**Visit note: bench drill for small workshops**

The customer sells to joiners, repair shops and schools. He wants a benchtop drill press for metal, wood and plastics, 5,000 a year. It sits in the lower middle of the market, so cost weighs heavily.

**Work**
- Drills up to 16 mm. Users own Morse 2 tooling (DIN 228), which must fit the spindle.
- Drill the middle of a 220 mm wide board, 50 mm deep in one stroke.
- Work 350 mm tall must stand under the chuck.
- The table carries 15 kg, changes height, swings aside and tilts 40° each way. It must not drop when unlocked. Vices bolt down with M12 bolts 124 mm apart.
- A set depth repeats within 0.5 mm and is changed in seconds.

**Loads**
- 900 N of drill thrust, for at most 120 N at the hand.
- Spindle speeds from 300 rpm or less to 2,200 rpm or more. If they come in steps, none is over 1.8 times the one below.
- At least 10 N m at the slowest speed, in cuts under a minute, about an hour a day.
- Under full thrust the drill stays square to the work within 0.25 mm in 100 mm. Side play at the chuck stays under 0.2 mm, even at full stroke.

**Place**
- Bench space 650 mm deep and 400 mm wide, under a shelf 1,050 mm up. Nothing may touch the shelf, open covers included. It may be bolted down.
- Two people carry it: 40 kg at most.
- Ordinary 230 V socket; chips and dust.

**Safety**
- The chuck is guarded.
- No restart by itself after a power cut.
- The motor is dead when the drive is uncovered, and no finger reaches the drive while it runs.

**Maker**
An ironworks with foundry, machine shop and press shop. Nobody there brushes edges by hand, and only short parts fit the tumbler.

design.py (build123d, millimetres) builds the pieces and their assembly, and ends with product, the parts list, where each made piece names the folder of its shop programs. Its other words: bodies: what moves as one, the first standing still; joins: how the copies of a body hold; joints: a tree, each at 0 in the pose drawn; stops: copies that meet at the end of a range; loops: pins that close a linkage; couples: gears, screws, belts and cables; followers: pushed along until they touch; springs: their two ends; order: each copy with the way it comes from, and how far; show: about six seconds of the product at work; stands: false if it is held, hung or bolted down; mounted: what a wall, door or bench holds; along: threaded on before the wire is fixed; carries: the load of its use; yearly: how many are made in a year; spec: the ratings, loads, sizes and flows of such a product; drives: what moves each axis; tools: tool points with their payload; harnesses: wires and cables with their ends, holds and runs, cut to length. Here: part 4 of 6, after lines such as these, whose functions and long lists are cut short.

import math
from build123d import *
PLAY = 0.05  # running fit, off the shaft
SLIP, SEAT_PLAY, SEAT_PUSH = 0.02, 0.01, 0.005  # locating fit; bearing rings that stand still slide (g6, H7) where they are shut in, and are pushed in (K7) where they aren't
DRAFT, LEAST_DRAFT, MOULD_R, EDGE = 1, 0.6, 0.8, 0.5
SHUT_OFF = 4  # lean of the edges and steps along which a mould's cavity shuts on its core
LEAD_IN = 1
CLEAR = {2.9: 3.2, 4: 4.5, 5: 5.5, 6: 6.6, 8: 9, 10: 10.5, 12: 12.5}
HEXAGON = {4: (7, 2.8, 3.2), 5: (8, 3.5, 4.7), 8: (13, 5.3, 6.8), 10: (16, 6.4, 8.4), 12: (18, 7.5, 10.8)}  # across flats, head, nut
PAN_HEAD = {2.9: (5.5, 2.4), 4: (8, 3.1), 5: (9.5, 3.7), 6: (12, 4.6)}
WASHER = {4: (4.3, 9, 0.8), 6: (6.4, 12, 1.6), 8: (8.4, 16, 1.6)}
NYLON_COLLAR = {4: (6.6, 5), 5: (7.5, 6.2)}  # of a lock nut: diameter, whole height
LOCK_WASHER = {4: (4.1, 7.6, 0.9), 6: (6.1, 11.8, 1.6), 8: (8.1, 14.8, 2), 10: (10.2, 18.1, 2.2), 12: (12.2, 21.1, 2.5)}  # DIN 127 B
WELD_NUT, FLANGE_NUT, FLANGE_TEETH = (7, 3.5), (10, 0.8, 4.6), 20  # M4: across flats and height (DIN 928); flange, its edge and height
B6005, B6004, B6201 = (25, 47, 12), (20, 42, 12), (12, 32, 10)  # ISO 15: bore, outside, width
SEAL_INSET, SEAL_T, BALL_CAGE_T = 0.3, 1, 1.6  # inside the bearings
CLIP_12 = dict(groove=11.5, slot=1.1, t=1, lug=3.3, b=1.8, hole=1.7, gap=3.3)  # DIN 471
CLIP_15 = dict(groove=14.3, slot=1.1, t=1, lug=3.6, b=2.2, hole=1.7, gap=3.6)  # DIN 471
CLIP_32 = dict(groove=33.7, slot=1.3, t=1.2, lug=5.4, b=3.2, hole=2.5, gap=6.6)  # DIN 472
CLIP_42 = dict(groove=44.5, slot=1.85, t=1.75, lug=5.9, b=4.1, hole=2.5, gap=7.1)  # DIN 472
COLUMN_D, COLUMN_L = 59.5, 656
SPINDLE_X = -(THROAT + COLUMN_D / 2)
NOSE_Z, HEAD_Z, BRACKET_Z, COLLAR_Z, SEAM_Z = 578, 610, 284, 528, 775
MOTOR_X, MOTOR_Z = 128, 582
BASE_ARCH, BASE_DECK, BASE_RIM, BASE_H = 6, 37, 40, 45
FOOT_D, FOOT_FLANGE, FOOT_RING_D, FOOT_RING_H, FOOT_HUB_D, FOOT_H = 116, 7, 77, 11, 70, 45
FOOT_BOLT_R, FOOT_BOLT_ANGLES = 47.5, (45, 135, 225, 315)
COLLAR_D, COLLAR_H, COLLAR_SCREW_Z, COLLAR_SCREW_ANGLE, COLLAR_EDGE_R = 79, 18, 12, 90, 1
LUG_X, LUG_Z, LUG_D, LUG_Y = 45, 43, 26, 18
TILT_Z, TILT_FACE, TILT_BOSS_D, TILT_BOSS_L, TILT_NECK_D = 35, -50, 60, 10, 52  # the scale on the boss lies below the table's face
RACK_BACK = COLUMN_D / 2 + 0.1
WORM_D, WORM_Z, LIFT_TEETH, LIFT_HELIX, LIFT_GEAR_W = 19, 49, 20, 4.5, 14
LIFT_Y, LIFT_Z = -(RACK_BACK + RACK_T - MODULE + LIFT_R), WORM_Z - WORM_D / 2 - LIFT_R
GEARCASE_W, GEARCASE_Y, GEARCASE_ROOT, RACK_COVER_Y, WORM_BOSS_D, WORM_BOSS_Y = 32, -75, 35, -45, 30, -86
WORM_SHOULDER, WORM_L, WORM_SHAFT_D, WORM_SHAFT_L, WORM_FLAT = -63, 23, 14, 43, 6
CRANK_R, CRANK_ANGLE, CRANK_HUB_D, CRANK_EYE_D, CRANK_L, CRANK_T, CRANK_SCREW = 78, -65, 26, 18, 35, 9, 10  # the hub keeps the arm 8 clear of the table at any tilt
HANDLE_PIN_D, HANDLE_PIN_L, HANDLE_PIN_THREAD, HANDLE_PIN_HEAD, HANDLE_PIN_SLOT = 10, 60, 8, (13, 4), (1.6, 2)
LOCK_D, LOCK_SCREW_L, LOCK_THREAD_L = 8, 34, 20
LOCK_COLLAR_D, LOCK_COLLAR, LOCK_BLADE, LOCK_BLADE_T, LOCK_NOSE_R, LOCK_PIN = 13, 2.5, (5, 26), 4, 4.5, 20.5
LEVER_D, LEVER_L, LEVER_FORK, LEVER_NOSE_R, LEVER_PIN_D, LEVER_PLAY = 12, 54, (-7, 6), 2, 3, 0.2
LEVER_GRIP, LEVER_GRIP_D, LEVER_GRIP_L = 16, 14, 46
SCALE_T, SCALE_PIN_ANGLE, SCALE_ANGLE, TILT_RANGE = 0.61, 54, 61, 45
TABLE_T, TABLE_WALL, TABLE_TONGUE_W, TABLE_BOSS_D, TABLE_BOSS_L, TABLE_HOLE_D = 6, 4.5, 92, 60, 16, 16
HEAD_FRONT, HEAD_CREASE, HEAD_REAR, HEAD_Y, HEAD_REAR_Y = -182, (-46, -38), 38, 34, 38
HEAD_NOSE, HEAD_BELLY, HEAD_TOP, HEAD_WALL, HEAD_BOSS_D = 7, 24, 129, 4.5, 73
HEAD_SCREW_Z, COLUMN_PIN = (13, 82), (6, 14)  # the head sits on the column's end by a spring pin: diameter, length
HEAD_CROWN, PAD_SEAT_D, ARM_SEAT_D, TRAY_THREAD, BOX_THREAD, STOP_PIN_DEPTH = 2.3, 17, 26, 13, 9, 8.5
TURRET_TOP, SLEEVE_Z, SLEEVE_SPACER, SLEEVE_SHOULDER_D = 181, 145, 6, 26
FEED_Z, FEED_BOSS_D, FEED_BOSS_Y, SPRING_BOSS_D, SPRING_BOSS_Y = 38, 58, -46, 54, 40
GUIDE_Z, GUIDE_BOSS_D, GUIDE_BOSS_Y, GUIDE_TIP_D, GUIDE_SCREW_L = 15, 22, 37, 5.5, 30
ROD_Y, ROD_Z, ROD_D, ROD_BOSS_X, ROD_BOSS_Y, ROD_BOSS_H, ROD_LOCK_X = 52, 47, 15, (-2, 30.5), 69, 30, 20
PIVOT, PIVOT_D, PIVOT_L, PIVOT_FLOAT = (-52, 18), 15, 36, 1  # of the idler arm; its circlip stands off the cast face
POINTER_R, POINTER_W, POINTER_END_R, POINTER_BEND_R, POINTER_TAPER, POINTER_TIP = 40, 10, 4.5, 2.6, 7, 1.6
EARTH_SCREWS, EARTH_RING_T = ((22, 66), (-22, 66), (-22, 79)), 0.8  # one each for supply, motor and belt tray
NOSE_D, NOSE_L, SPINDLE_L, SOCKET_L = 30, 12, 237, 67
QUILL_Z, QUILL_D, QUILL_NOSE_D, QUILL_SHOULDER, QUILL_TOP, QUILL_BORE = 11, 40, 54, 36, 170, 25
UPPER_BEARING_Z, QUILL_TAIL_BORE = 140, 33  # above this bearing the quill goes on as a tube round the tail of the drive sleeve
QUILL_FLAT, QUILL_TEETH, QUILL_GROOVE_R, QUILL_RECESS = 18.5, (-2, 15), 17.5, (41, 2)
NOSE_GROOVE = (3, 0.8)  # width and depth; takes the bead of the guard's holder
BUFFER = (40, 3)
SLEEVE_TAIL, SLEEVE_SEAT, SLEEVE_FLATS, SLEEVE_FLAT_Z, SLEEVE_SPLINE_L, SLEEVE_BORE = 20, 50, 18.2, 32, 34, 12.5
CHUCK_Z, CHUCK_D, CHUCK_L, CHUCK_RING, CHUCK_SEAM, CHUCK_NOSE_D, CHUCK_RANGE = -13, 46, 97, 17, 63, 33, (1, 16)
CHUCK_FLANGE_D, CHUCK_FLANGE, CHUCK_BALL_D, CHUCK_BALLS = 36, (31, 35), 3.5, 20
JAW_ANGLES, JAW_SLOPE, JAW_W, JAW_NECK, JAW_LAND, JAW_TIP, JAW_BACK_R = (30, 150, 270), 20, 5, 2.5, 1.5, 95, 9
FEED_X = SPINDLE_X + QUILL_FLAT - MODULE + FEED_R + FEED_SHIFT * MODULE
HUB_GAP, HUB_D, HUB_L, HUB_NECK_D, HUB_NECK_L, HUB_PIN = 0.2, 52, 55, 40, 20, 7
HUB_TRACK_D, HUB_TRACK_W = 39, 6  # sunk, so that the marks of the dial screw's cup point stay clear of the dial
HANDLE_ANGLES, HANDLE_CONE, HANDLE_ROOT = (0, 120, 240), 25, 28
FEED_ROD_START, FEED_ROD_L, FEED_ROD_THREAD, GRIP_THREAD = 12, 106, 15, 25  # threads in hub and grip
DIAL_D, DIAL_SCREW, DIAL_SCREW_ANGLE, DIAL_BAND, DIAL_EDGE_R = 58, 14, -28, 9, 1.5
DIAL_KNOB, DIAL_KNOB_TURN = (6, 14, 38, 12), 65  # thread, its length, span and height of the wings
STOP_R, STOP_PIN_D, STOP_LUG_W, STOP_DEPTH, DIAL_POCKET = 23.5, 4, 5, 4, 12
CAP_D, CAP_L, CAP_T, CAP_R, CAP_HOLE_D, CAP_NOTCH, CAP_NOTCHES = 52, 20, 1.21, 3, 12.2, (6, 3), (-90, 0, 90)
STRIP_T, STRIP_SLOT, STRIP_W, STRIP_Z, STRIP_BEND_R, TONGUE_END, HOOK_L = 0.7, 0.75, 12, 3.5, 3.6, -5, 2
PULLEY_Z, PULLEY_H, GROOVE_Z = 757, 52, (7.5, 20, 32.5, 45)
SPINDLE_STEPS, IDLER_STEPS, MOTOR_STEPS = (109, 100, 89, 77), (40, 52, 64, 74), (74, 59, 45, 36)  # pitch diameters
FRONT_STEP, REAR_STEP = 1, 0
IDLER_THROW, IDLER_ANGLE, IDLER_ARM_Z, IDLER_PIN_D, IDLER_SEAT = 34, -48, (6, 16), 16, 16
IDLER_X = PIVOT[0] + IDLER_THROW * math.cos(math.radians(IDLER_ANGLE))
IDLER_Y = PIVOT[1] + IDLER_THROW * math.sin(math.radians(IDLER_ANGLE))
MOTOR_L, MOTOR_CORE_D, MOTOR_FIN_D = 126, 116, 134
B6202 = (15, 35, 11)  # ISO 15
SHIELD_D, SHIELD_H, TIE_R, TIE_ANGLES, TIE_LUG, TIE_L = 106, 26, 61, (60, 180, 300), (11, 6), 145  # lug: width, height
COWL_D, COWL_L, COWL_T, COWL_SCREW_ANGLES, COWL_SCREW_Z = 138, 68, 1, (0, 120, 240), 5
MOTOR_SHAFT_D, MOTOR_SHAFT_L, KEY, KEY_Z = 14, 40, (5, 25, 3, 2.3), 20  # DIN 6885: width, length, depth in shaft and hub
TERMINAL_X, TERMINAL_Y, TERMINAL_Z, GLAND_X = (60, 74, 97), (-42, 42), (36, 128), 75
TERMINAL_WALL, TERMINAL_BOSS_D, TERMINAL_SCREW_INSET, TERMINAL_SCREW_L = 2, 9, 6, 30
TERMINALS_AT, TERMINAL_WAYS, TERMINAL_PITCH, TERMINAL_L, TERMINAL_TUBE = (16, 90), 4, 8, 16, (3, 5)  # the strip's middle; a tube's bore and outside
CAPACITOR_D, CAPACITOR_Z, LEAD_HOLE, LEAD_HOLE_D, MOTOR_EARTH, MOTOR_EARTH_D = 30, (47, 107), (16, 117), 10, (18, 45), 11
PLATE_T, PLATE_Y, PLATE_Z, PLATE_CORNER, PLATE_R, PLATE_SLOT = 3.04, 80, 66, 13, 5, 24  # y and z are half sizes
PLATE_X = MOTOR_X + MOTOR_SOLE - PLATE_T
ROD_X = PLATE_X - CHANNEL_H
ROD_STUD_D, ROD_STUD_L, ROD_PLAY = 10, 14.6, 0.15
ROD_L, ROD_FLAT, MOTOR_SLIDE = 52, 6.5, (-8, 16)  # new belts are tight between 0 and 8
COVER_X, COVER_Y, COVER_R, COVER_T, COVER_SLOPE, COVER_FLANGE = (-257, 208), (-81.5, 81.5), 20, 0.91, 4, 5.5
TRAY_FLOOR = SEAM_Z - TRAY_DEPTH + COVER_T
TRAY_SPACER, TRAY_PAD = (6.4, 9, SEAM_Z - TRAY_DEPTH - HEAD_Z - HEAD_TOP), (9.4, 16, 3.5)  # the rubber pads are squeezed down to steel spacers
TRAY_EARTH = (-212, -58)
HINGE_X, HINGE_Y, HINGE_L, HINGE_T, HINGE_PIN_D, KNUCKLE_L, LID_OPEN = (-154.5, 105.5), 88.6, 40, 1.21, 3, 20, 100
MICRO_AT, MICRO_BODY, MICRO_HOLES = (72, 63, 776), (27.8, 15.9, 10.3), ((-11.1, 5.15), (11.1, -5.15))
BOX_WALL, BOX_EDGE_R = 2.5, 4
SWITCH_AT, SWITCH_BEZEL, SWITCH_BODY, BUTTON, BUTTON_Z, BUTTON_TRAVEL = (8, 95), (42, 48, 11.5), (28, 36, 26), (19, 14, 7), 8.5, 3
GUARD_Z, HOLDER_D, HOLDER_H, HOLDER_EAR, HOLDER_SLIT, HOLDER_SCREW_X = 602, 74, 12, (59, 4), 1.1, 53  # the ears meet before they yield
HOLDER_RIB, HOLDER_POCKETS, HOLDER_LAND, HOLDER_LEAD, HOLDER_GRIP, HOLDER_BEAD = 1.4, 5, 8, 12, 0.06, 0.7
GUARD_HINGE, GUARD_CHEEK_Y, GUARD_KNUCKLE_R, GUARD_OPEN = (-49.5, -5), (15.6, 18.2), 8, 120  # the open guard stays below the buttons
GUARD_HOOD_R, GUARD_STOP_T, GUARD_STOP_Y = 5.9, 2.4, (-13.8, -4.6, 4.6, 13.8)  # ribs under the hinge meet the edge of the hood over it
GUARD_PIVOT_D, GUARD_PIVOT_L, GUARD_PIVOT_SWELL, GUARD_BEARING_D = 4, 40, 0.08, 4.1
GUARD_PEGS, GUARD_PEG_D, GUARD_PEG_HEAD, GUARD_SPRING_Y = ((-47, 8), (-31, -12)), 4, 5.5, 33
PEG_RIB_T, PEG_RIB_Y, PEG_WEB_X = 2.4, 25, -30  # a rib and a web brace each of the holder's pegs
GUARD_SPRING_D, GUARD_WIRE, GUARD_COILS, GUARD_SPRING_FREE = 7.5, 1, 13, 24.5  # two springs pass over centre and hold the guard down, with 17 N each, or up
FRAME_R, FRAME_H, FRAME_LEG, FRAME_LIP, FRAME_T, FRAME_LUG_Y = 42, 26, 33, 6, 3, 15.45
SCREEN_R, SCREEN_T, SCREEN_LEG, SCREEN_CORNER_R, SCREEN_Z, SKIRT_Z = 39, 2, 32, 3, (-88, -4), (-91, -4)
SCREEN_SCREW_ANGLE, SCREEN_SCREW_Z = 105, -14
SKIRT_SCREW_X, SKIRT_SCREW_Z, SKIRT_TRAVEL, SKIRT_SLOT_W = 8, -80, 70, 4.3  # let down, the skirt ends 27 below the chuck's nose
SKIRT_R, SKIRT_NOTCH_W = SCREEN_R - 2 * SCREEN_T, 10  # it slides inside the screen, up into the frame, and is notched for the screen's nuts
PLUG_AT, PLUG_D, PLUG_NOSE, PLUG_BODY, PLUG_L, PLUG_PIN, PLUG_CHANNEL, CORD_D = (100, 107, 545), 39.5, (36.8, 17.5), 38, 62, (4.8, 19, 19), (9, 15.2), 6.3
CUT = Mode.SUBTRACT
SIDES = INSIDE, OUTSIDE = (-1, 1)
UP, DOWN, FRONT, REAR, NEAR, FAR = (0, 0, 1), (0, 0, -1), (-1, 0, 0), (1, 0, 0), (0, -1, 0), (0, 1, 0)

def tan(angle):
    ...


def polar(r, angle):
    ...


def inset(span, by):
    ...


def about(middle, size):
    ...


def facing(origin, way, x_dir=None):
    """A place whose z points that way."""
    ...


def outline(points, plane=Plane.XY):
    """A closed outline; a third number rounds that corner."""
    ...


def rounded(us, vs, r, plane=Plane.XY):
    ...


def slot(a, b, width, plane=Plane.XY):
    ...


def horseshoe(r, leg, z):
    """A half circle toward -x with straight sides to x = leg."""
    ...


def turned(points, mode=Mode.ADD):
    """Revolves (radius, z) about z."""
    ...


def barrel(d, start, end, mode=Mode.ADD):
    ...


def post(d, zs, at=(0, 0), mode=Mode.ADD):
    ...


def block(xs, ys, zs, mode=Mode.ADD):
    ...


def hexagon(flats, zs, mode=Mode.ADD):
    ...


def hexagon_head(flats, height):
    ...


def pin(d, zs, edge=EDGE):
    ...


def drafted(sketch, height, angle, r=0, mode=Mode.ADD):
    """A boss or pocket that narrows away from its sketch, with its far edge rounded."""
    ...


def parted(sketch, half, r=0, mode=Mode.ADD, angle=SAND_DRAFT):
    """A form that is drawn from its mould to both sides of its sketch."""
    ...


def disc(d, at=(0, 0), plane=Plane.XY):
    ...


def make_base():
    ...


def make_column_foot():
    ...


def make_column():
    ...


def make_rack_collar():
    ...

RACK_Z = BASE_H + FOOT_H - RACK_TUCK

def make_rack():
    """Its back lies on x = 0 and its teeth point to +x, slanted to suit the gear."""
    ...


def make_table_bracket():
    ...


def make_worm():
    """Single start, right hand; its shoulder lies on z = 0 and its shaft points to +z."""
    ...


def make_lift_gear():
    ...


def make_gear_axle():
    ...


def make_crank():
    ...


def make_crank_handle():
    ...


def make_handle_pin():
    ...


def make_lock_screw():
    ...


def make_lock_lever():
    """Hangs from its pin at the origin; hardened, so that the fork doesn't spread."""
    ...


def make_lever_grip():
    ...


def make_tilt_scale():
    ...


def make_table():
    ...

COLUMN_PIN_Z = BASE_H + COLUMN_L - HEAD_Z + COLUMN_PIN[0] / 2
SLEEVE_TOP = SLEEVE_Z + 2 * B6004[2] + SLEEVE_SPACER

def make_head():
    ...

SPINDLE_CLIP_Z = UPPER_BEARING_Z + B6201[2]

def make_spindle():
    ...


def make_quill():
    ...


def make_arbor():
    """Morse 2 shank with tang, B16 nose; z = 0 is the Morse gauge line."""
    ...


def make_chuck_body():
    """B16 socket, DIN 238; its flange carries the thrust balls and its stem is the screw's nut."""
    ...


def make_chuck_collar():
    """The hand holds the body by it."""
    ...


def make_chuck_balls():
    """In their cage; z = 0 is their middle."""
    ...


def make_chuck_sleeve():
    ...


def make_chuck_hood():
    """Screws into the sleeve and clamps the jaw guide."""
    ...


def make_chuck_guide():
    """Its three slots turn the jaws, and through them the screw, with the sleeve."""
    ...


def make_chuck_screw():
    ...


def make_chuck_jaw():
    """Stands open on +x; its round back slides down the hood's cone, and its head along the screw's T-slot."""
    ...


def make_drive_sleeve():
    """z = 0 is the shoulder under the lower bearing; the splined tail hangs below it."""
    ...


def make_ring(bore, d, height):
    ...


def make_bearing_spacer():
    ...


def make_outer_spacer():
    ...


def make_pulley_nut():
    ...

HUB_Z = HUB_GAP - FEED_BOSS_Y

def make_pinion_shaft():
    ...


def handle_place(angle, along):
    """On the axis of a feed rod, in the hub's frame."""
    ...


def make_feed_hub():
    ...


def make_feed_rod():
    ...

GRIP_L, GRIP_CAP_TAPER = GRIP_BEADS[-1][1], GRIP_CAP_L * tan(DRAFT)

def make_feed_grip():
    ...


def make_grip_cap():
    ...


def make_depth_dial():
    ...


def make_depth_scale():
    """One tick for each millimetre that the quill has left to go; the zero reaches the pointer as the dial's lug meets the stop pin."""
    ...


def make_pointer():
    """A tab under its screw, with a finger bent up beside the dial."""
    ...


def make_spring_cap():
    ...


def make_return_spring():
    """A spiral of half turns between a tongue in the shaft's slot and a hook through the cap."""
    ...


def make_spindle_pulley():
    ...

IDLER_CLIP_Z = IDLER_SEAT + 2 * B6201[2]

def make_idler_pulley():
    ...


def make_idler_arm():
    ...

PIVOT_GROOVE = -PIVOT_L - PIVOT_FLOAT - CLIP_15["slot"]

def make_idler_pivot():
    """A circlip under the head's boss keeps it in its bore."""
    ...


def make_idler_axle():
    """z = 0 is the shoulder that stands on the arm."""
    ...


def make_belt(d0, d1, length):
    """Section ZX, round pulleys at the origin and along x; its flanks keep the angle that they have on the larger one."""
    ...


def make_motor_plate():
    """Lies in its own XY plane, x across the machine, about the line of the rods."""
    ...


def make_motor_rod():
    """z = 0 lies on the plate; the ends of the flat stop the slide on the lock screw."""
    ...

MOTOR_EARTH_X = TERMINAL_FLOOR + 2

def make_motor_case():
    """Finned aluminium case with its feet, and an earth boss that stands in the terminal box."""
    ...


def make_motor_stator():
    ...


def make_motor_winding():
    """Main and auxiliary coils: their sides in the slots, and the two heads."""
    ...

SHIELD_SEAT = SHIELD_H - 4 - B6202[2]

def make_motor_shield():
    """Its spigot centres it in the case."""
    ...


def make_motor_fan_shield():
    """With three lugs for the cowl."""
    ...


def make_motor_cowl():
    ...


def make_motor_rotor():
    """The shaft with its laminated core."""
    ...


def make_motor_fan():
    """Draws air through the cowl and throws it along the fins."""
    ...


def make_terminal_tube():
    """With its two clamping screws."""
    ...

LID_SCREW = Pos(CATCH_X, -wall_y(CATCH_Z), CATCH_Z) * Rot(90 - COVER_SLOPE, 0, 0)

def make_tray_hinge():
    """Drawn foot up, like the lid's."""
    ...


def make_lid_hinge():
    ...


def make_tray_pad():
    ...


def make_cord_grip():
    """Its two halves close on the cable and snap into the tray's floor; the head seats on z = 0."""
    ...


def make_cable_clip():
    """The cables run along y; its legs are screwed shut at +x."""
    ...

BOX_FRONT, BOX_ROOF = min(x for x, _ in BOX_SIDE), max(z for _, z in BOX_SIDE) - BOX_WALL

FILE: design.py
def make_button():
    with BuildPart() as button:
        extrude(rounded(about(0, BUTTON[0]), about(0, BUTTON[1]), 2), BUTTON[2])
        fillet(button.edges().group_by(Axis.Z)[-1], 1)
    return button.part


def make_plug_body():
    (nose, deep), (width, floor) = PLUG_NOSE, PLUG_CHANNEL
    with BuildPart() as plug:
        post(nose, (0, deep))
        for side in SIDES:
            block(about(side * nose / 2, 5), about(0, 5.4), (0, deep), CUT)
            block(about(0, width), (side * floor, side * nose), (0, deep), CUT)
        post(5.2, (0, 16), (0, 10), CUT)
        post(PLUG_D, (deep, deep + 4))
        with BuildSketch(Plane.XY.offset(deep + 4)):
            Circle(PLUG_D / 2)
        with BuildSketch(Plane.XY.offset(PLUG_BODY)):
            RectangleRounded(22, 15, 6)
        loft()
        post(CORD_D + 2, (PLUG_BODY, PLUG_L))
        for k in range(5):  # bend relief
            post(CORD_D + 6 - 0.6 * k, about(PLUG_BODY + 2.5 + 4.8 * k, 3))
    return plug.part


def make_plug_pin():
    with BuildPart() as contact:
        turned([(0, -PLUG_PIN[1]), (PLUG_PIN[0] / 2, -PLUG_PIN[1], 1.7), (PLUG_PIN[0] / 2, 0), (0, 0)])
    return contact.part


def make_plug_earth():
    with BuildPart() as contact:
        block(about(0, 5), (PLUG_CHANNEL[1], PLUG_CHANNEL[1] + 0.8), (1, PLUG_NOSE[1]))
    return contact.part


# ======== Chuck guard

def guard_pegs(at, root):
    """One on each side; its neck takes a hook of a guard spring."""
    (x, z), (inner, outer) = at, about(GUARD_SPRING_Y, 3 * GUARD_WIRE)
    for side in SIDES:
        for d, start, end in ((GUARD_PEG_HEAD, root, inner), (GUARD_PEG_D, inner, outer), (GUARD_PEG_HEAD, outer, outer + 1.5)):
            barrel(d, (x, side * start, z), (x, side * end, z))


PEG_RIB_BACK = [(GUARD_PEGS[0][0] + GUARD_PEG_HEAD / 2 + lean, z) for lean, z in ((2 * PLAY, GUARD_PEGS[0][1]), (LEAD_IN, 0))]  # its face toward the ring, top and foot


def peg_braces():
    """Under each of the holder's pegs a rib, and a web from its foot back to the ring."""
    (_, z), root, neck, foot = GUARD_PEGS[0], GUARD_CHEEK_Y[0], GUARD_SPRING_Y - GUARD_SPRING_D / 2 - EDGE, PEG_RIB_BACK[1][0]
    for side in SIDES:
        with BuildPart(mode=Mode.PRIVATE) as brace:
            extrude(outline([GUARD_PEGS[0], *PEG_RIB_BACK, (foot - PEG_RIB_T, 0)], Plane.XZ), HOLDER_D, both=True)
            extrude(outline([(side * root, 0), (side * PEG_RIB_Y, 0), (side * neck, z), (side * root, z)], Plane.YZ), HOLDER_D, both=True, mode=Mode.INTERSECT)
            extrude(outline([(foot - 1, side * root), (foot - 1, side * PEG_RIB_Y), (PEG_WEB_X, side * (root + PEG_RIB_T)), (PEG_WEB_X, side * root)]), PEG_RIB_T, dir=UP)
        add(brace.part)


def half_seat(side, mode=Mode.ADD):
    """The bore as clamped, from its middle out: the bead that lies in the quill's groove, a land that grips the quill, and a lead-in."""
    middle, land, r, foot = HOLDER_H / 2, HOLDER_LAND / 2, (QUILL_NOSE_D - HOLDER_GRIP) / 2, NOSE_GROOVE[0] / 2 - PLAY
    half = [(0, 0), (r - HOLDER_BEAD, 0), (r - HOLDER_BEAD, foot - HOLDER_BEAD), (r, foot), (r + (land - foot) * tan(LEAST_DRAFT), land), (r + (middle - land) * tan(HOLDER_LEAD), middle), (0, middle)]
    turned([(x, middle + side * z) for x, z in half], mode)


def holder_core():
    """The gap between the cheeks, under the hinge's hood, the pockets under the ring, the slit and the lower half of the bore."""
    (x, z), bore, r, roof = GUARD_HINGE, QUILL_NOSE_D / 2, HOLDER_D / 2, HOLDER_H - BOX_WALL
    low = z - GUARD_KNUCKLE_R
    with BuildPart() as room:
        with BuildSketch(Plane.XY.offset(low), mode=Mode.PRIVATE) as gap:
            add(rounded((x - 2 * GUARD_KNUCKLE_R, -bore), about(0, 2 * (GUARD_CHEEK_Y[0] + (z - low) * tan(LEAST_DRAFT))), 1))
            Circle(r - MOULD_R, mode=CUT)
            fillet(gap.vertices().group_by(Axis.X)[-1], 1.5 * MOULD_R)
        drafted(gap.sketch, roof - low, LEAST_DRAFT, MOULD_R)
        with BuildSketch(Plane.XZ):
            add(outline([(2 * x, low), (0, low), (0, HOLDER_H), (x + 1.5, HOLDER_H), (x - 1, z), (2 * x, z)]))
            add(disc(2 * GUARD_HOOD_R, GUARD_HINGE))
        extrude(amount=HOLDER_D, both=True, mode=Mode.INTERSECT)
        with BuildSketch(mode=Mode.PRIVATE) as pockets:
            Circle(r - BOX_WALL)
            Circle(bore + BOX_WALL - 0.2, mode=CUT)
            with PolarLocations(bore, HOLDER_POCKETS):
                Rectangle(r, HOLDER_RIB, mode=CUT)
            with Locations((bore, 0)):
                Rectangle(r, HOLDER_SLIT + 2 * BOX_WALL, mode=CUT)
            fillet(pockets.vertices(), 1.5 * MOULD_R)
        for pocket in pockets.faces():
            drafted(pocket, roof, DRAFT, MOULD_R)
        drafted(rounded((bore - 3, HOLDER_EAR[0] + 3), about(0, HOLDER_SLIT), 0.5), HOLDER_H, LEAST_DRAFT)
        half_seat(-1)
    return room.part


HOLDER_TIP = [(HOLDER_EAR[0] - z * tan(SHUT_OFF), z) for z in (0, HOLDER_H)]  # the end of the ears, foot and top


def holder_moulding():
    (x, z), outer, bore, r = GUARD_HINGE, GUARD_CHEEK_Y[1], QUILL_NOSE_D / 2, GUARD_KNUCKLE_R
    with BuildPart() as holder:
        with BuildSketch(mode=Mode.PRIVATE) as plan:
            Circle(HOLDER_D / 2)
            add(rounded((2 * x, 0), about(0, 2 * outer), 2))
            add(rounded((bore, HOLDER_D), about(0, 2 * HOLDER_EAR[1]), 2))
            fillet([v for v in plan.vertices() if abs(math.hypot(v.X, v.Y) - HOLDER_D / 2) < 0.01], 1.5 * MOULD_R)
        drafted(plan.sketch, HOLDER_H, LEAST_DRAFT, 1.2)
        with BuildPart():
            drafted(rounded((2 * x, 0), about(0, 2 * outer), 2), z, -LEAST_DRAFT)
            drafted(rounded((2 * x, 0), about(0, 2 * (outer - z * tan(LEAST_DRAFT))), 2, Plane.XY.offset(z)), -2 * r, LEAST_DRAFT)
        with BuildSketch(Plane.XZ) as cheek:
            add(outline([*HOLDER_TIP, (x - 1, HOLDER_H, 3), (x - 3, 0), (x - 3, z), (x + r, z), (x + r + 0.2, 0, 1.5 * MOULD_R)]))
            add(disc(2 * r, GUARD_HINGE))
            fillet(cheek.vertices().sort_by_distance((x - 3, z + r, 0))[0], 2 * MOULD_R)
        extrude(amount=HOLDER_D, both=True, mode=Mode.INTERSECT)
        fillet(holder.faces().sort_by(Axis.X)[-1].edges().sort_by(Axis.Z)[1:], 1)
        guard_pegs(GUARD_PEGS[0], outer - 1)
        peg_braces()
        add(holder_core(), mode=CUT)
        half_seat(1, CUT)
    return holder.part


def make_guard_holder():
    x, z = GUARD_HINGE
    with BuildPart() as holder:
        add(holder_moulding())
        barrel(CLEAR[5], *[(HOLDER_SCREW_X, side * HOLDER_D, HOLDER_H / 2) for side in SIDES], CUT)
        barrel(GUARD_BEARING_D, *[(x, side * HOLDER_D, z) for side in SIDES], CUT)
    return holder.part


def screen_screw_place(side, r, way=1):
    """On the axis of a screw that holds the screen in the frame."""
    return Rot(0, 0, side * SCREEN_SCREW_ANGLE) * facing((r, 0, SCREEN_SCREW_Z), (way, 0, 0), FAR)


def frame_core():
    """The room of the screen, under the frame's lip."""
    with BuildPart() as room:
        drafted(horseshoe(SCREEN_R, FRAME_R, -FRAME_T), -FRAME_H, -LEAST_DRAFT)
        fillet(room.edges().group_by(Axis.Z)[-1], MOULD_R)
    return room.part


def hinge_core(side):
    """A lead for the drill, from the middle of the hinge's barrel outward."""
    with BuildPart() as core:
        drafted(disc(GUARD_PIVOT_D - 0.6, GUARD_HINGE, Plane.XZ), -2 * side * FRAME_R, -LEAST_DRAFT)
    return core.part


def frame_moulding():
    """Parted at the height of its hinge, whose barrel grips the pivot."""
    (x, z), lug = GUARD_HINGE, FRAME_LUG_Y
    with BuildPart() as frame:
        with BuildSketch(Plane.XY.offset(z), mode=Mode.PRIVATE) as plan:
            add(horseshoe(FRAME_R, FRAME_LEG, 0))
            with Locations(*[(x, side * (lug - FRAME_T / 2)) for side in SIDES]):
                Rectangle(FRAME_R, FRAME_T)
            fillet([v for v in plan.vertices() if x < v.X < -1], MOULD_R)
        parted(plan.sketch, -z, angle=LEAST_DRAFT)
        extrude(slot((x, z), (FRAME_R, z), -2 * z, Plane.XZ), 2 * FRAME_R, both=True, mode=Mode.INTERSECT)
        extrude(disc(-2 * z, GUARD_HINGE, Plane.XZ), lug - 1, both=True)
        drafted(horseshoe(FRAME_R, FRAME_LEG, z), -z - FRAME_H, LEAST_DRAFT)
        with BuildPart():  # the stops of the open guard
            for y in GUARD_STOP_Y:
                drafted(rounded((2 * x, 0), about(y, GUARD_STOP_T), 1, Plane.XY.offset(z)), -z - FRAME_H, LEAST_DRAFT)
            reach = (FRAME_H + z) / tan(180 - GUARD_OPEN)
            extrude(outline([(x, z), (x + reach, z), (x + reach, -FRAME_H)], Plane.XZ), lug, both=True, mode=Mode.INTERSECT)
        guard_pegs(GUARD_PEGS[1], lug)
        add(frame_core(), mode=CUT)
        drafted(horseshoe(SCREEN_R - FRAME_LIP, FRAME_R, 0), -FRAME_T, DRAFT, mode=CUT)
        for side in SIDES:
            add(hinge_core(side), mode=CUT)
    return frame.part


def make_guard_frame():
    x, z = GUARD_HINGE
    with BuildPart() as frame:
        add(frame_moulding())
        barrel(GUARD_PIVOT_D, *[(x, side * FRAME_R, z) for side in SIDES], CUT)
        with Locations(*[screen_screw_place(side, SCREEN_R) for side in SIDES]):
            post(CLEAR[4], (-1, FRAME_T + 1), mode=CUT)
    return frame.part


def bent_pane(builder, r, zs):
    """A clear sheet, bent to a horseshoe of the inside radius r."""
    extrude(horseshoe(r + SCREEN_T, SCREEN_LEG, zs[0]), zs[1] - zs[0], dir=UP)
    extrude(horseshoe(r, FRAME_R, zs[0]), zs[1] - zs[0], dir=UP, mode=CUT)
    fillet(builder.edges().filter_by(Axis.Y), SCREEN_CORNER_R)

def make_guard_screen():
    with BuildPart() as screen:
        bent_pane(screen, SCREEN_R - SCREEN_T, SCREEN_Z)
        barrel(CLEAR[4], *[(SKIRT_SCREW_X, side * FRAME_R, SKIRT_SCREW_Z) for side in SIDES], CUT)
        with Locations(*[screen_screw_place(side, SCREEN_R) for side in SIDES]):
            post(CLEAR[4], about(0, 3 * SCREEN_T), mode=CUT)
    return screen.part


SKIRT_SLOT = inset((SKIRT_SCREW_Z, SKIRT_SCREW_Z + SKIRT_TRAVEL), (SKIRT_SLOT_W - 4) / 2)


def make_guard_skirt():
    with BuildPart() as skirt:
        bent_pane(skirt, SKIRT_R, SKIRT_Z)
        for side in SIDES:
            extrude(slot((0, SCREEN_SCREW_Z), (0, 0), SKIRT_NOTCH_W, Plane.YZ.rotated((0, 0, side * SCREEN_SCREW_ANGLE))), FRAME_R, mode=CUT)
        extrude(slot(*[(SKIRT_SCREW_X, z) for z in SKIRT_SLOT], SKIRT_SLOT_W, Plane.XZ), FRAME_R, both=True, mode=CUT)
    return skirt.part


GUARD_SPRING_L = math.dist(*GUARD_PEGS) + GUARD_PEG_D + GUARD_WIRE


def make_guard_spring():
    r, middle = (GUARD_SPRING_D - GUARD_WIRE) / 2 - PLAY, GUARD_SPRING_L / 2
    with BuildPart() as spring:
        with BuildLine(Plane.XZ) as hook:
            leg = Line((r, GUARD_SPRING_D), (r, r))
            JernArc(leg @ 1, leg % 1, r, -200)
        sweep(disc(GUARD_WIRE, (r, 0), Plane.XY.offset(GUARD_SPRING_D)), hook.line)
        split(bisect_by=Plane.XY)
        with Locations((0, 0, 2 * r)):
            add(make_ring(GUARD_SPRING_D - 2 * GUARD_WIRE, GUARD_SPRING_D, middle - 2 * r))
        mirror(about=Plane.XY.offset(middle))
    return spring.part


# ======== Standard parts

def shank(d, length):
    turned([(0, -length), (d / 2 - 0.5, -length), (d / 2, 0.5 - length), (d / 2, 0), (0, 0)])


def make_hex_bolt(d, length):
    with BuildPart() as bolt:
        hexagon_head(*HEXAGON[d][:2])
        shank(d, length)
    return bolt.part


def make_pan_screw(d, length):
    across, high = PAN_HEAD[d]
    with BuildPart() as screw:
        turned([(0, 0), (across / 2, 0), (across / 2, high, 0.55 * high), (0, high)])
        shank(d, length)
        with PolarLocations(0, 2, angular_range=180):
            block(about(0, 0.5 * across), about(0, 0.12 * across), (0.45 * high, high), CUT)
    return screw.part


def make_set_screw(d, length, dog=0):
    with BuildPart() as screw:
        shank(d, length - dog)
        if dog:
            post(GUIDE_TIP_D, (-length, 0))
        hexagon(d / 2, (-min(0.39 * length, 4), 0), CUT)
    return screw.part


def make_nut(d, height=None):
    with BuildPart() as nut:
        hexagon_head(HEXAGON[d][0], height or HEXAGON[d][2])
        post(d, (0, 2 * d), mode=CUT)
    return nut.part


def make_lock_nut(d):
    (across, height), base = NYLON_COLLAR[d], HEXAGON[d][2]
    with BuildPart() as nut:
        add(make_nut(d))
        turned([(d / 2, base), (across / 2, base), (across / 2, height, EDGE), (d / 2, height)])
    return nut.part


def make_weld_nut():
    with BuildPart() as nut:
        block(about(0, WELD_NUT[0]), about(0, WELD_NUT[0]), (0, WELD_NUT[1]))
        post(4, (0, WELD_NUT[1]), mode=CUT)
    return nut.part


def make_flange_nut():
    """The teeth under its flange bite through paint."""
    across, edge, height = FLANGE_NUT
    with BuildPart() as nut:
        add(make_nut(4, height))
        turned([(2, 0), (across / 2, 0), (across / 2, edge), (2, 2 * edge)])
        with PolarLocations(across / 2, FLANGE_TEETH):
            Box(3, 0.6, 0.4, mode=CUT)
    return nut.part


def make_wing_nut():
    with BuildPart() as nut:
        turned([(0, 0), (4, 0), (3.2, 5.2), (0, 5.2)])
        for side in SIDES:
            extrude(outline([(side * 3, 1.8), (side * 7.8, 5.2), (side * 10.3, 9.6, 1), (side * 6.8, 10.6, 1), (side * 2.6, 5.2)], Plane.XZ), 0.8, both=True)
        post(4, (0, 11), mode=CUT)
    return nut.part


def make_wing_knob(d, length, span, high, dog=0):
    """A plastic wing head on a steel stud, with a dog point or else a cup point."""
    wing = [(0.5 * d, 0.1 * high, 2), (span / 2, 0.35 * high, high / 3), (span / 2, 1.1 * high, high / 3)]
    with BuildPart() as knob:
        extrude(outline([*wing, (0, 0.7 * high, d), *[(-x, *rest) for x, *rest in wing[::-1]]], Plane.XZ), 0.45 * d, both=True)
        fillet(knob.faces().filter_by(Plane.XZ).edges(), d / 6)
        turned([(0, 0), (d, 0), (0.85 * d, 0.8 * high, 2), (0, 0.8 * high)])
        if dog:
            shank(d, length - dog)
            post(GUIDE_TIP_D, (-length, 0))
        else:
            turned([(0, d / 4 * tan(30) - length), (d / 4, -length), (d / 2, d / 4 - length), (d / 2, 0), (0, 0)])
    return knob.part


def make_spring_washer(bore, d, thick):
    with BuildPart() as washer:
        add(make_ring(bore, d, thick))
        block((0, d), about(0, 0.6), (0, thick), CUT)
    return washer.part


def make_spring_pin(d, length):
    with BuildPart() as roll:
        post(d, (-length, 0))
        chamfer(roll.edges().filter_by(GeomType.CIRCLE), d / 5, d / 10)
        post(0.6 * d, (-length, 0), mode=CUT)
        block(about(0, 0.12 * d), (0, -d), (-length, 0), CUT)
    return roll.part


def make_key():
    with BuildPart() as key:
        extrude(slot(*[(x, 0) for x in about(0, KEY[1] - KEY[0])], KEY[0]), KEY[0])
    return key.part


def make_grooved_pin():
    with BuildPart() as nail:
        turned([(0, 0), (2.2, 0), (2.2, 1.5, 1.4), (0, 1.5)])
        shank(2.5, 6)
    return nail.part


def make_guard_pivot():
    """Its middle third is swollen by three grooves."""
    with BuildPart() as pivot:
        pin(GUARD_PIVOT_D, about(0, GUARD_PIVOT_L))
        post(GUARD_PIVOT_D + GUARD_PIVOT_SWELL, about(0, GUARD_PIVOT_L / 3))
        with PolarLocations(GUARD_PIVOT_D / 2, 3):
            Box(0.6, 0.4, GUARD_PIVOT_L / 3, mode=CUT)
    return pivot.part


def make_buffer_ring():
    with BuildPart() as ring:
        Torus(sum(BUFFER) / 2, BUFFER[1] / 2)
    return ring.part


def bearing_races(bore, d):
    """The radii of the two lands and of the ball circle, and a ball's."""
    section = d - bore
    return bore / 2 + 0.16 * section, d / 2 - 0.16 * section, (bore + d) / 4, 0.15 * section


def make_inner_ring(bore, d, width):
    land, _, circle, ball = bearing_races(bore, d)
    with BuildPart() as ring:
        add(make_ring(bore, 2 * land, width))
        revolve(disc(2 * ball + SLIP, (circle, width / 2), Plane.XZ), Axis.Z, mode=CUT)
    return ring.part


def make_outer_ring(bore, d, width):
    """With its seals; balls and cage are one with it."""
    inner, land, circle, ball = bearing_races(bore, d)
    with BuildPart() as ring:
        add(make_ring(2 * land, d, width))
        with Locations((0, 0, SEAL_INSET), (0, 0, width - SEAL_INSET - SEAL_T)):
            add(make_ring(2 * inner + PLAY, d, SEAL_T))
        with Locations((0, 0, (width - BALL_CAGE_T) / 2)):
            add(make_ring(2 * (inner + EDGE), 2 * (land - EDGE), BALL_CAGE_T))
        with Locations((0, 0, width / 2)), PolarLocations(circle, 2 * round(0.95 * circle / ball)):
            Sphere(ball, rotation=(0, 0, 90))
    return ring.part


def make_shaft_circlip(groove, t, lug, b, hole, gap, **_):
    r, across = groove / 2, gap / 2 + hole
    with BuildPart() as ring:
        with BuildSketch():
            with Locations((0, 0.2 * b)):
                Circle(r + 0.8 * b)
            with Locations((-across, -0.6 * r), (across, -0.6 * r)):
                Rectangle(2 * hole, r + lug, align=(Align.CENTER, Align.MAX))
            Circle(r + lug, mode=Mode.INTERSECT)
            Circle(r, mode=CUT)
            Rectangle(gap, r + 2 * lug, align=(Align.CENTER, Align.MAX), mode=CUT)
            with Locations(*[(side * across, -math.sqrt((r + lug - hole) ** 2 - across**2)) for side in SIDES]):
                Circle(hole / 2, mode=CUT)
        extrude(amount=t)
    return ring.part


def make_bore_circlip(groove, t, lug, b, hole, gap, **_):
    r, across = groove / 2, gap / 2 + hole
    eyes = [(side * across, -math.sqrt((r - lug + hole) ** 2 - across**2)) for side in SIDES]
    with BuildPart() as ring:
        with BuildSketch():
            Circle(r)
            with Locations((0, -0.2 * b)):
                Circle(r - 0.8 * b, mode=CUT)
            with Locations(*eyes):
                Circle(0.95 * hole)
            Rectangle(gap, 2 * r, align=(Align.CENTER, Align.MAX), mode=CUT)
            with Locations(*eyes):
                Circle(hole / 2, mode=CUT)
        extrude(amount=t)
    return ring.part


# ======== Places

FOOT = Pos(0, 0, BASE_H)
BRACKET = Pos(0, 0, BRACKET_Z)
TABLE = BRACKET * Pos(TILT_FACE, 0, TILT_Z)
TILT_SCALE = TABLE * facing((0.5, 0, 0), REAR)
WORM = BRACKET * facing((0, WORM_SHOULDER, WORM_Z), NEAR, DOWN)
LIFT_GEAR = BRACKET * facing((0, LIFT_Y, LIFT_Z), REAR)
CRANK = BRACKET * facing((0, WORM_BOSS_Y - 0.2, WORM_Z), NEAR) * Rot(0, 0, CRANK_ANGLE)
CRANK_EYE = CRANK * Pos(CRANK_R, 0, CRANK_L + WASHER[HANDLE_PIN_THREAD][2])
LOCK = BRACKET * facing((LUG_X, LUG_Y + WASHER[LOCK_D][2], LUG_Z), FAR)
LEVER = Pos((LOCK * Pos(0, 0, LOCK_PIN)).position)
HEAD = Pos(0, 0, HEAD_Z)
NOSE = Pos(SPINDLE_X, 0, NOSE_Z)
CHUCK = NOSE * Pos(0, 0, CHUCK_Z)
JAWS = [CHUCK * Rot(0, 0, angle) for angle in JAW_ANGLES]
SLEEVE = HEAD * Pos(SPINDLE_X, 0, SLEEVE_Z)
FEED = HEAD * facing((FEED_X, 0, FEED_Z), NEAR)
HUB = FEED * Pos(0, 0, HUB_Z)
CAP = HEAD * facing((FEED_X, SPRING_BOSS_Y + 2 * PLAY, FEED_Z), FAR)
POINTER = HEAD * facing((FEED_X - POINTER_R, -HEAD_Y, FEED_Z), NEAR)
GRIP_START = FEED_ROD_START + FEED_ROD_L - GRIP_THREAD
ARM = HEAD * Pos(*PIVOT, HEAD_TOP) * Rot(0, 0, IDLER_ANGLE)
IDLER = Pos(IDLER_X, IDLER_Y, PULLEY_Z)
MOTOR = Pos(MOTOR_X, 0, MOTOR_Z)
SHIELDS = [MOTOR * Pos(0, 0, MOTOR_L), MOTOR * Rot(180, 0, 0)]
TERMINALS = MOTOR * Pos(GLAND_X, *TERMINALS_AT)
CAPACITOR = MOTOR * Pos(*[wall + TERMINAL_WALL + CAPACITOR_D / 2 for wall in (TERMINAL_X[0], TERMINAL_Y[0])])
COVER = Pos(0, 0, SEAM_Z)
HINGES = [COVER * Pos(x, HINGE_Y, 0) for x in HINGE_X]
LID_NUT = COVER * LID_SCREW * Pos(0, 0, -COVER_T) * Rot(180, 0, 0)
MICRO = facing(MICRO_AT, FAR, FRONT)
BOX = HEAD * Pos(HEAD_FRONT, 0, 0)
SWITCH = BOX * facing((BOX_FRONT, *SWITCH_AT), FRONT, NEAR)
EARTHS = [*[BOX * facing((0, *place), FRONT) for place in EARTH_SCREWS], MOTOR * facing((MOTOR_EARTH_X, *MOTOR_EARTH), REAR)]
STUD_RING = Pos(*TRAY_EARTH, TRAY_FLOOR + FLANGE_NUT[2])
PLUG = Pos(PLUG_AT)
GUARD = Pos(SPINDLE_X, 0, GUARD_Z)
PEG_TO_PEG = Vector(GUARD_PEGS[1][0] - GUARD_PEGS[0][0], 0, GUARD_PEGS[1][1] - GUARD_PEGS[0][1])
GUARD_SPRINGS = [GUARD * facing((GUARD_PEGS[0][0], side * GUARD_SPRING_Y, GUARD_PEGS[0][1]), tuple(PEG_TO_PEG), PEG_TO_PEG.cross(Vector(FAR))) * Pos(0, 0, -(GUARD_PEG_D + GUARD_WIRE) / 2)
                 for side in SIDES]
SCREEN_SCREW_R = FRAME_R - (GUARD_HINGE[1] - SCREEN_SCREW_Z - CLEAR[4] / 2) * tan(LEAST_DRAFT)
SCREEN_NUT_R = math.sqrt((SCREEN_R - SCREEN_T) ** 2 - (HEXAGON[4][0] / 2) ** 2)


def belt_place(x, step):
    return IDLER * Pos(0, 0, GROOVE_Z[step]) * Rot(0, 0, math.degrees(math.atan2(-IDLER_Y, x - IDLER_X)))


def under_tray(at):
    return facing((*at, TRAY_FLOOR - COVER_T), DOWN)


def skirt_screw_place(side, y, way=1):
    return GUARD * facing((SKIRT_SCREW_X, side * y, SKIRT_SCREW_Z), (0, side * way, 0))


if __name__ == "__main__":
    bolt_m8, washer_m8, nut_m8, set_screw_m8 = make_hex_bolt(8, 20), make_ring(*WASHER[8]), make_nut(8), make_set_screw(8, 8)
    screw_m4, lock_nut_m4, screw_m6, washer_m6 = make_pan_screw(4, 10), make_lock_nut(4), make_pan_screw(6, 16), make_ring(*WASHER[6])
    foot_bolt, thin_nut, switch_screw, skirt_bolt, wing_nut = make_hex_bolt(8, 25), make_nut(12, 6), make_pan_screw(2.9, 19), make_hex_bolt(4, 12), make_wing_nut()
    foot_washer, earth_washer, short_screw_m4 = make_spring_washer(*LOCK_WASHER[8]), make_spring_washer(*LOCK_WASHER[4]), make_pan_screw(4, 8)
    inner_6004, outer_6004, inner_6201, outer_6201 = make_inner_ring(*B6004), make_outer_ring(*B6004), make_inner_ring(*B6201), make_outer_ring(*B6201)
    circlip_12, circlip_42, set_screw_m6 = make_shaft_circlip(**CLIP_12), make_bore_circlip(**CLIP_42), make_set_screw(6, 10)
    feed_rod, feed_grip, grip_cap, motor_rod, motor_knob = make_feed_rod(), make_feed_grip(), make_grip_cap(), make_motor_rod(), make_wing_knob(8, 20, 44, 20, 2)
    tie_bolt, tie_nut, terminal_tube = make_pan_screw(5, TIE_L), make_nut(5), make_terminal_tube()
    cowl_screw, box_screw, terminal_screw = make_pan_screw(4, 8), make_pan_screw(4, 6), make_pan_screw(4, TERMINAL_SCREW_L)
    tray_hinge, lid_hinge, hinge_pin = make_tray_hinge(), make_lid_hinge(), make_spring_pin(HINGE_PIN_D, HINGE_L)
    tray_pad, cord_grip, cable_clip, button, chuck_jaw = make_tray_pad(), make_cord_grip(), make_cable_clip(), make_button(), make_chuck_jaw()
    plug_pin, plug_earth, inner_6202, outer_6202 = make_plug_pin(), make_plug_earth(), make_inner_ring(*B6202), make_outer_ring(*B6202)
    tray_spacer, tray_washer, screen_screw = make_ring(*TRAY_SPACER), make_spring_washer(*LOCK_WASHER[6]), make_pan_screw(4, 12)
    guard_spring, clip_screw, lock_nut_m5 = make_guard_spring(), make_pan_screw(5, 12), make_lock_nut(5)
    rod_washer, rod_nut = make_spring_washer(*LOCK_WASHER[ROD_STUD_D]), make_nut(ROD_STUD_D)
    assembly = Compound(children=[
        Location() * make_base(),  # Base-1
        FOOT * make_column_foot(),  # Column foot-1
        FOOT * make_column(),  # Column-1
        *[FOOT * Pos(*polar(FOOT_BOLT_R, angle), FOOT_FLANGE) * foot_washer for angle in FOOT_BOLT_ANGLES],  # Foot lock washer
        *[FOOT * Pos(*polar(FOOT_BOLT_R, angle), FOOT_FLANGE + LOCK_WASHER[8][2]) * foot_bolt for angle in FOOT_BOLT_ANGLES],  # Foot bolt
        Pos(0, -RACK_BACK, RACK_Z) * Rot(0, 0, -90) * make_rack(),  # Rack-1
        Pos(0, 0, COLLAR_Z) * make_rack_collar(),  # Rack collar-1
        Rot(0, 0, COLLAR_SCREW_ANGLE) * facing((COLUMN_D / 2 + 10, 0, COLLAR_Z + COLLAR_SCREW_Z), REAR) * set_screw_m6,  # Set screw M6-1

        BRACKET * make_table_bracket(),  # Table bracket-1
        WORM * make_worm(),  # Worm-1
        LIFT_GEAR * make_lift_gear(),  # Lift gear-1
        LIFT_GEAR * make_gear_axle(),  # Gear axle-1
        CRANK * make_crank(),  # Crank-1
        CRANK * facing((0, -WORM_FLAT - 12, CRANK_SCREW), NEAR) * make_set_screw(6, 12),  # Crank screw-1
        CRANK * Pos(CRANK_R, 0, CRANK_L) * washer_m8,  # Handle washer-1
        CRANK_EYE * make_handle_pin(),  # Handle pin-1
        CRANK_EYE * Pos(0, 0, 0.2) * make_crank_handle(),  # Crank handle-1
        LOCK * Pos(0, 0, -WASHER[LOCK_D][2]) * washer_m8,  # Washer M8-1
        LOCK * make_lock_screw(),  # Lock screw-1
        LEVER * make_lock_lever(),  # Lock lever-1
        LEVER * facing((LEVER_D / 2, 0, 0), REAR) * make_spring_pin(LEVER_PIN_D, LEVER_D),  # Lever pin-1
        LEVER * Pos(0, 0, -LEVER_GRIP) * make_lever_grip(),  # Lever grip-1
        TILT_SCALE * make_tilt_scale(),  # Tilt scale-1
        *[TILT_SCALE * Rot(0, 0, side * SCALE_PIN_ANGLE) * facing((TILT_BOSS_D / 2 + SCALE_T, 0, TILT_BOSS_L / 2 - 0.5), REAR) * make_grooved_pin() for side in SIDES],  # Scale pin
        TABLE * make_table(),  # Table-1
        TABLE * facing((-TABLE_BOSS_L, 0, 0), FRONT) * make_spring_washer(*LOCK_WASHER[12]),  # Spring washer-1
        TABLE * facing((-TABLE_BOSS_L - LOCK_WASHER[12][2], 0, 0), FRONT) * make_hex_bolt(12, 35),  # Tilt bolt-1

        HEAD * make_head(),  # Head-1
        *[HEAD * facing((0, -COLUMN_D / 2 - 8, z), NEAR) * set_screw_m8 for z in HEAD_SCREW_Z],  # Head screw
        HEAD * facing((0, -HEAD_REAR_Y, COLUMN_PIN_Z), NEAR, FRONT) * make_spring_pin(*COLUMN_PIN),  # Column pin-1
        NOSE * make_quill(),  # Quill-1
        NOSE * Pos(0, 0, QUILL_SHOULDER + BUFFER[1] / 2) * make_buffer_ring(),  # Buffer ring-1
        NOSE * make_spindle(),  # Spindle-1
        NOSE * Pos(0, 0, NOSE_L) * make_inner_ring(*B6005),  # Bearing 6005 inner-1
        NOSE * Pos(0, 0, NOSE_L) * make_outer_ring(*B6005),  # Bearing 6005 outer-1
        NOSE * Pos(0, 0, UPPER_BEARING_Z) * inner_6201,  # Bearing 6201 inner-1
        NOSE * Pos(0, 0, UPPER_BEARING_Z) * outer_6201,  # Bearing 6201 outer-1
        NOSE * Pos(0, 0, SPINDLE_CLIP_Z) * circlip_12,  # Circlip 12-1
        NOSE * make_arbor(),  # Arbor-1
        CHUCK * make_chuck_body(),  # Chuck body-1
        CHUCK * make_chuck_collar(),  # Chuck collar-1
        CHUCK * Pos(0, 0, CHUCK_BALL_D / 2 - CHUCK_FLANGE[0]) * make_chuck_balls(),  # Chuck balls-1
        CHUCK * make_chuck_sleeve(),  # Chuck sleeve-1
        CHUCK * make_chuck_hood(),  # Chuck hood-1
        CHUCK * make_chuck_guide(),  # Chuck guide-1
        CHUCK * make_chuck_screw(),  # Chuck screw-1
        *[place * chuck_jaw for place in JAWS],  # Chuck jaw
        HEAD * facing((SPINDLE_X, QUILL_GROOVE_R + 0.2 + GUIDE_SCREW_L, GUIDE_Z), FAR) * make_set_screw(8, GUIDE_SCREW_L, 4),  # Guide screw-1
        HEAD * facing((SPINDLE_X, GUIDE_BOSS_Y, GUIDE_Z), FAR) * nut_m8,  # Nut M8-1
        SLEEVE * make_drive_sleeve(),  # Drive sleeve-1
        *[SLEEVE * Pos(0, 0, z) * inner_6004 for z in (0, B6004[2] + SLEEVE_SPACER)],  # Bearing 6004 inner
        *[SLEEVE * Pos(0, 0, z) * outer_6004 for z in (0, B6004[2] + SLEEVE_SPACER)],  # Bearing 6004 outer
        SLEEVE * Pos(0, 0, B6004[2]) * make_bearing_spacer(),  # Bearing spacer-1
        SLEEVE * Pos(0, 0, B6004[2]) * make_outer_spacer(),  # Outer spacer-1
        *[SLEEVE * Pos(0, 0, z) * circlip_42 for z in (-CLIP_42["t"], SLEEVE_TOP - SLEEVE_Z)],  # Circlip 42
        Pos(SPINDLE_X, 0, PULLEY_Z) * make_spindle_pulley(),  # Spindle pulley-1
        SLEEVE * Pos(0, 0, SLEEVE_SEAT) * make_pulley_nut(),  # Pulley nut-1

        FEED * make_pinion_shaft(),  # Pinion shaft-1
        HUB * make_feed_hub(),  # Feed hub-1
        HUB * facing((14, 0, HUB_PIN), REAR) * make_spring_pin(5, 28),  # Hub pin-1
        *[HUB * handle_place(angle, FEED_ROD_START) * feed_rod for angle in HANDLE_ANGLES],  # Feed rod
        *[HUB * handle_place(angle, GRIP_START) * feed_grip for angle in HANDLE_ANGLES],  # Feed grip
        *[HUB * handle_place(angle, GRIP_START + GRIP_L) * grip_cap for angle in HANDLE_ANGLES],  # Grip cap
        HUB * Rot(0, 0, DIAL_SCREW_ANGLE) * make_depth_dial(),  # Depth dial-1
        HUB * make_depth_scale(),  # Depth scale-1
        HUB * Rot(0, 0, DIAL_SCREW_ANGLE) * facing((HUB_TRACK_D / 2 + DIAL_KNOB[1], 0, DIAL_SCREW), REAR, FAR) * Rot(0, 0, DIAL_KNOB_TURN) * make_wing_knob(*DIAL_KNOB),  # Dial knob-1
        FEED * Pos(0, STOP_R, 12 - FEED_BOSS_Y - STOP_PIN_DEPTH) * make_spring_pin(STOP_PIN_D, 12),  # Stop pin-1
        POINTER * make_pointer(),  # Pointer-1
        POINTER * Pos(0, 0, COVER_T) * short_screw_m4,  # Screw M4x8-1
        CAP * make_spring_cap(),  # Spring cap-1
        CAP * Pos(0, 0, STRIP_Z) * make_return_spring(),  # Return spring-1
        *[CAP * Pos(0, 0, CAP_L + PLAY + z) * thin_nut for z in (0, 6)],  # Cap nut

        ARM * make_idler_arm(),  # Idler arm-1
        ARM * make_idler_pivot(),  # Idler pivot-1
        ARM * Pos(0, 0, PIVOT_GROOVE) * make_shaft_circlip(**CLIP_15),  # Circlip 15-1
        ARM * Pos(IDLER_THROW, 0, IDLER_ARM_Z[1]) * make_idler_axle(),  # Idler axle-1
        IDLER * make_idler_pulley(),  # Idler pulley-1
        *[IDLER * Pos(0, 0, IDLER_SEAT + z) * inner_6201 for z in (0, B6201[2])],  # Bearing 6201 inner
        *[IDLER * Pos(0, 0, IDLER_SEAT + z) * outer_6201 for z in (0, B6201[2])],  # Bearing 6201 outer
        IDLER * Pos(0, 0, IDLER_CLIP_Z) * circlip_12,  # Circlip 12-2
        IDLER * Pos(0, 0, IDLER_CLIP_Z) * make_bore_circlip(**CLIP_32),  # Circlip 32-1
        belt_place(SPINDLE_X, FRONT_STEP) * make_belt(IDLER_STEPS[FRONT_STEP], SPINDLE_STEPS[FRONT_STEP], math.hypot(SPINDLE_X - IDLER_X, IDLER_Y)),  # Front belt-1
        belt_place(MOTOR_X, REAR_STEP) * make_belt(IDLER_STEPS[REAR_STEP], MOTOR_STEPS[REAR_STEP], math.hypot(MOTOR_X - IDLER_X, IDLER_Y)),  # Rear belt-1

        HEAD * facing((PLATE_X, 0, ROD_Z), REAR, FAR) * make_motor_plate(),  # Motor plate-1
        *[HEAD * facing((ROD_X, side * ROD_Y, ROD_Z), FRONT, (0, side, 0)) * motor_rod for side in SIDES],  # Motor rod
        *[HEAD * facing((ROD_X + PLATE_T, side * ROD_Y, ROD_Z), REAR) * rod_washer for side in SIDES],  # Rod lock washer
        *[HEAD * facing((ROD_X + PLATE_T + LOCK_WASHER[ROD_STUD_D][2], side * ROD_Y, ROD_Z), REAR) * rod_nut for side in SIDES],  # Rod nut
        *[HEAD * facing((ROD_LOCK_X, side * (ROD_Y + ROD_FLAT + 20), ROD_Z), (0, side, 0)) * motor_knob for side in SIDES],  # Motor knob
        MOTOR * make_motor_case(),  # Motor case-1
        SHIELDS[0] * make_motor_shield(),  # Motor shield-1
        SHIELDS[1] * make_motor_fan_shield(),  # Motor fan shield-1
        *[SHIELDS[0] * Rot(0, 0, angle) * Pos(TIE_R, 0, TIE_LUG[1]) * tie_bolt for angle in TIE_ANGLES],  # Motor tie bolt
        *[SHIELDS[1] * Rot(0, 0, -angle) * Pos(TIE_R, 0, TIE_LUG[1]) * tie_nut for angle in TIE_ANGLES],  # Motor tie nut
        MOTOR * make_motor_stator(),  # Motor stator-1
        MOTOR * make_motor_winding(),  # Motor winding-1
        *[place * Pos(0, 0, SHIELD_SEAT) * inner_6202 for place in SHIELDS],  # Motor bearing inner
        *[place * Pos(0, 0, SHIELD_SEAT) * outer_6202 for place in SHIELDS],  # Motor bearing outer
        MOTOR * make_motor_fan(),  # Motor fan-1

        MOTOR * make_motor_cowl(),  # Motor cowl-1
        *[MOTOR * Rot(0, 0, angle) * facing((COWL_D / 2, 0, -COWL_SCREW_Z), REAR) * cowl_screw for angle in COWL_SCREW_ANGLES],  # Cowl screw
        MOTOR * make_motor_rotor(),  # Motor rotor-1
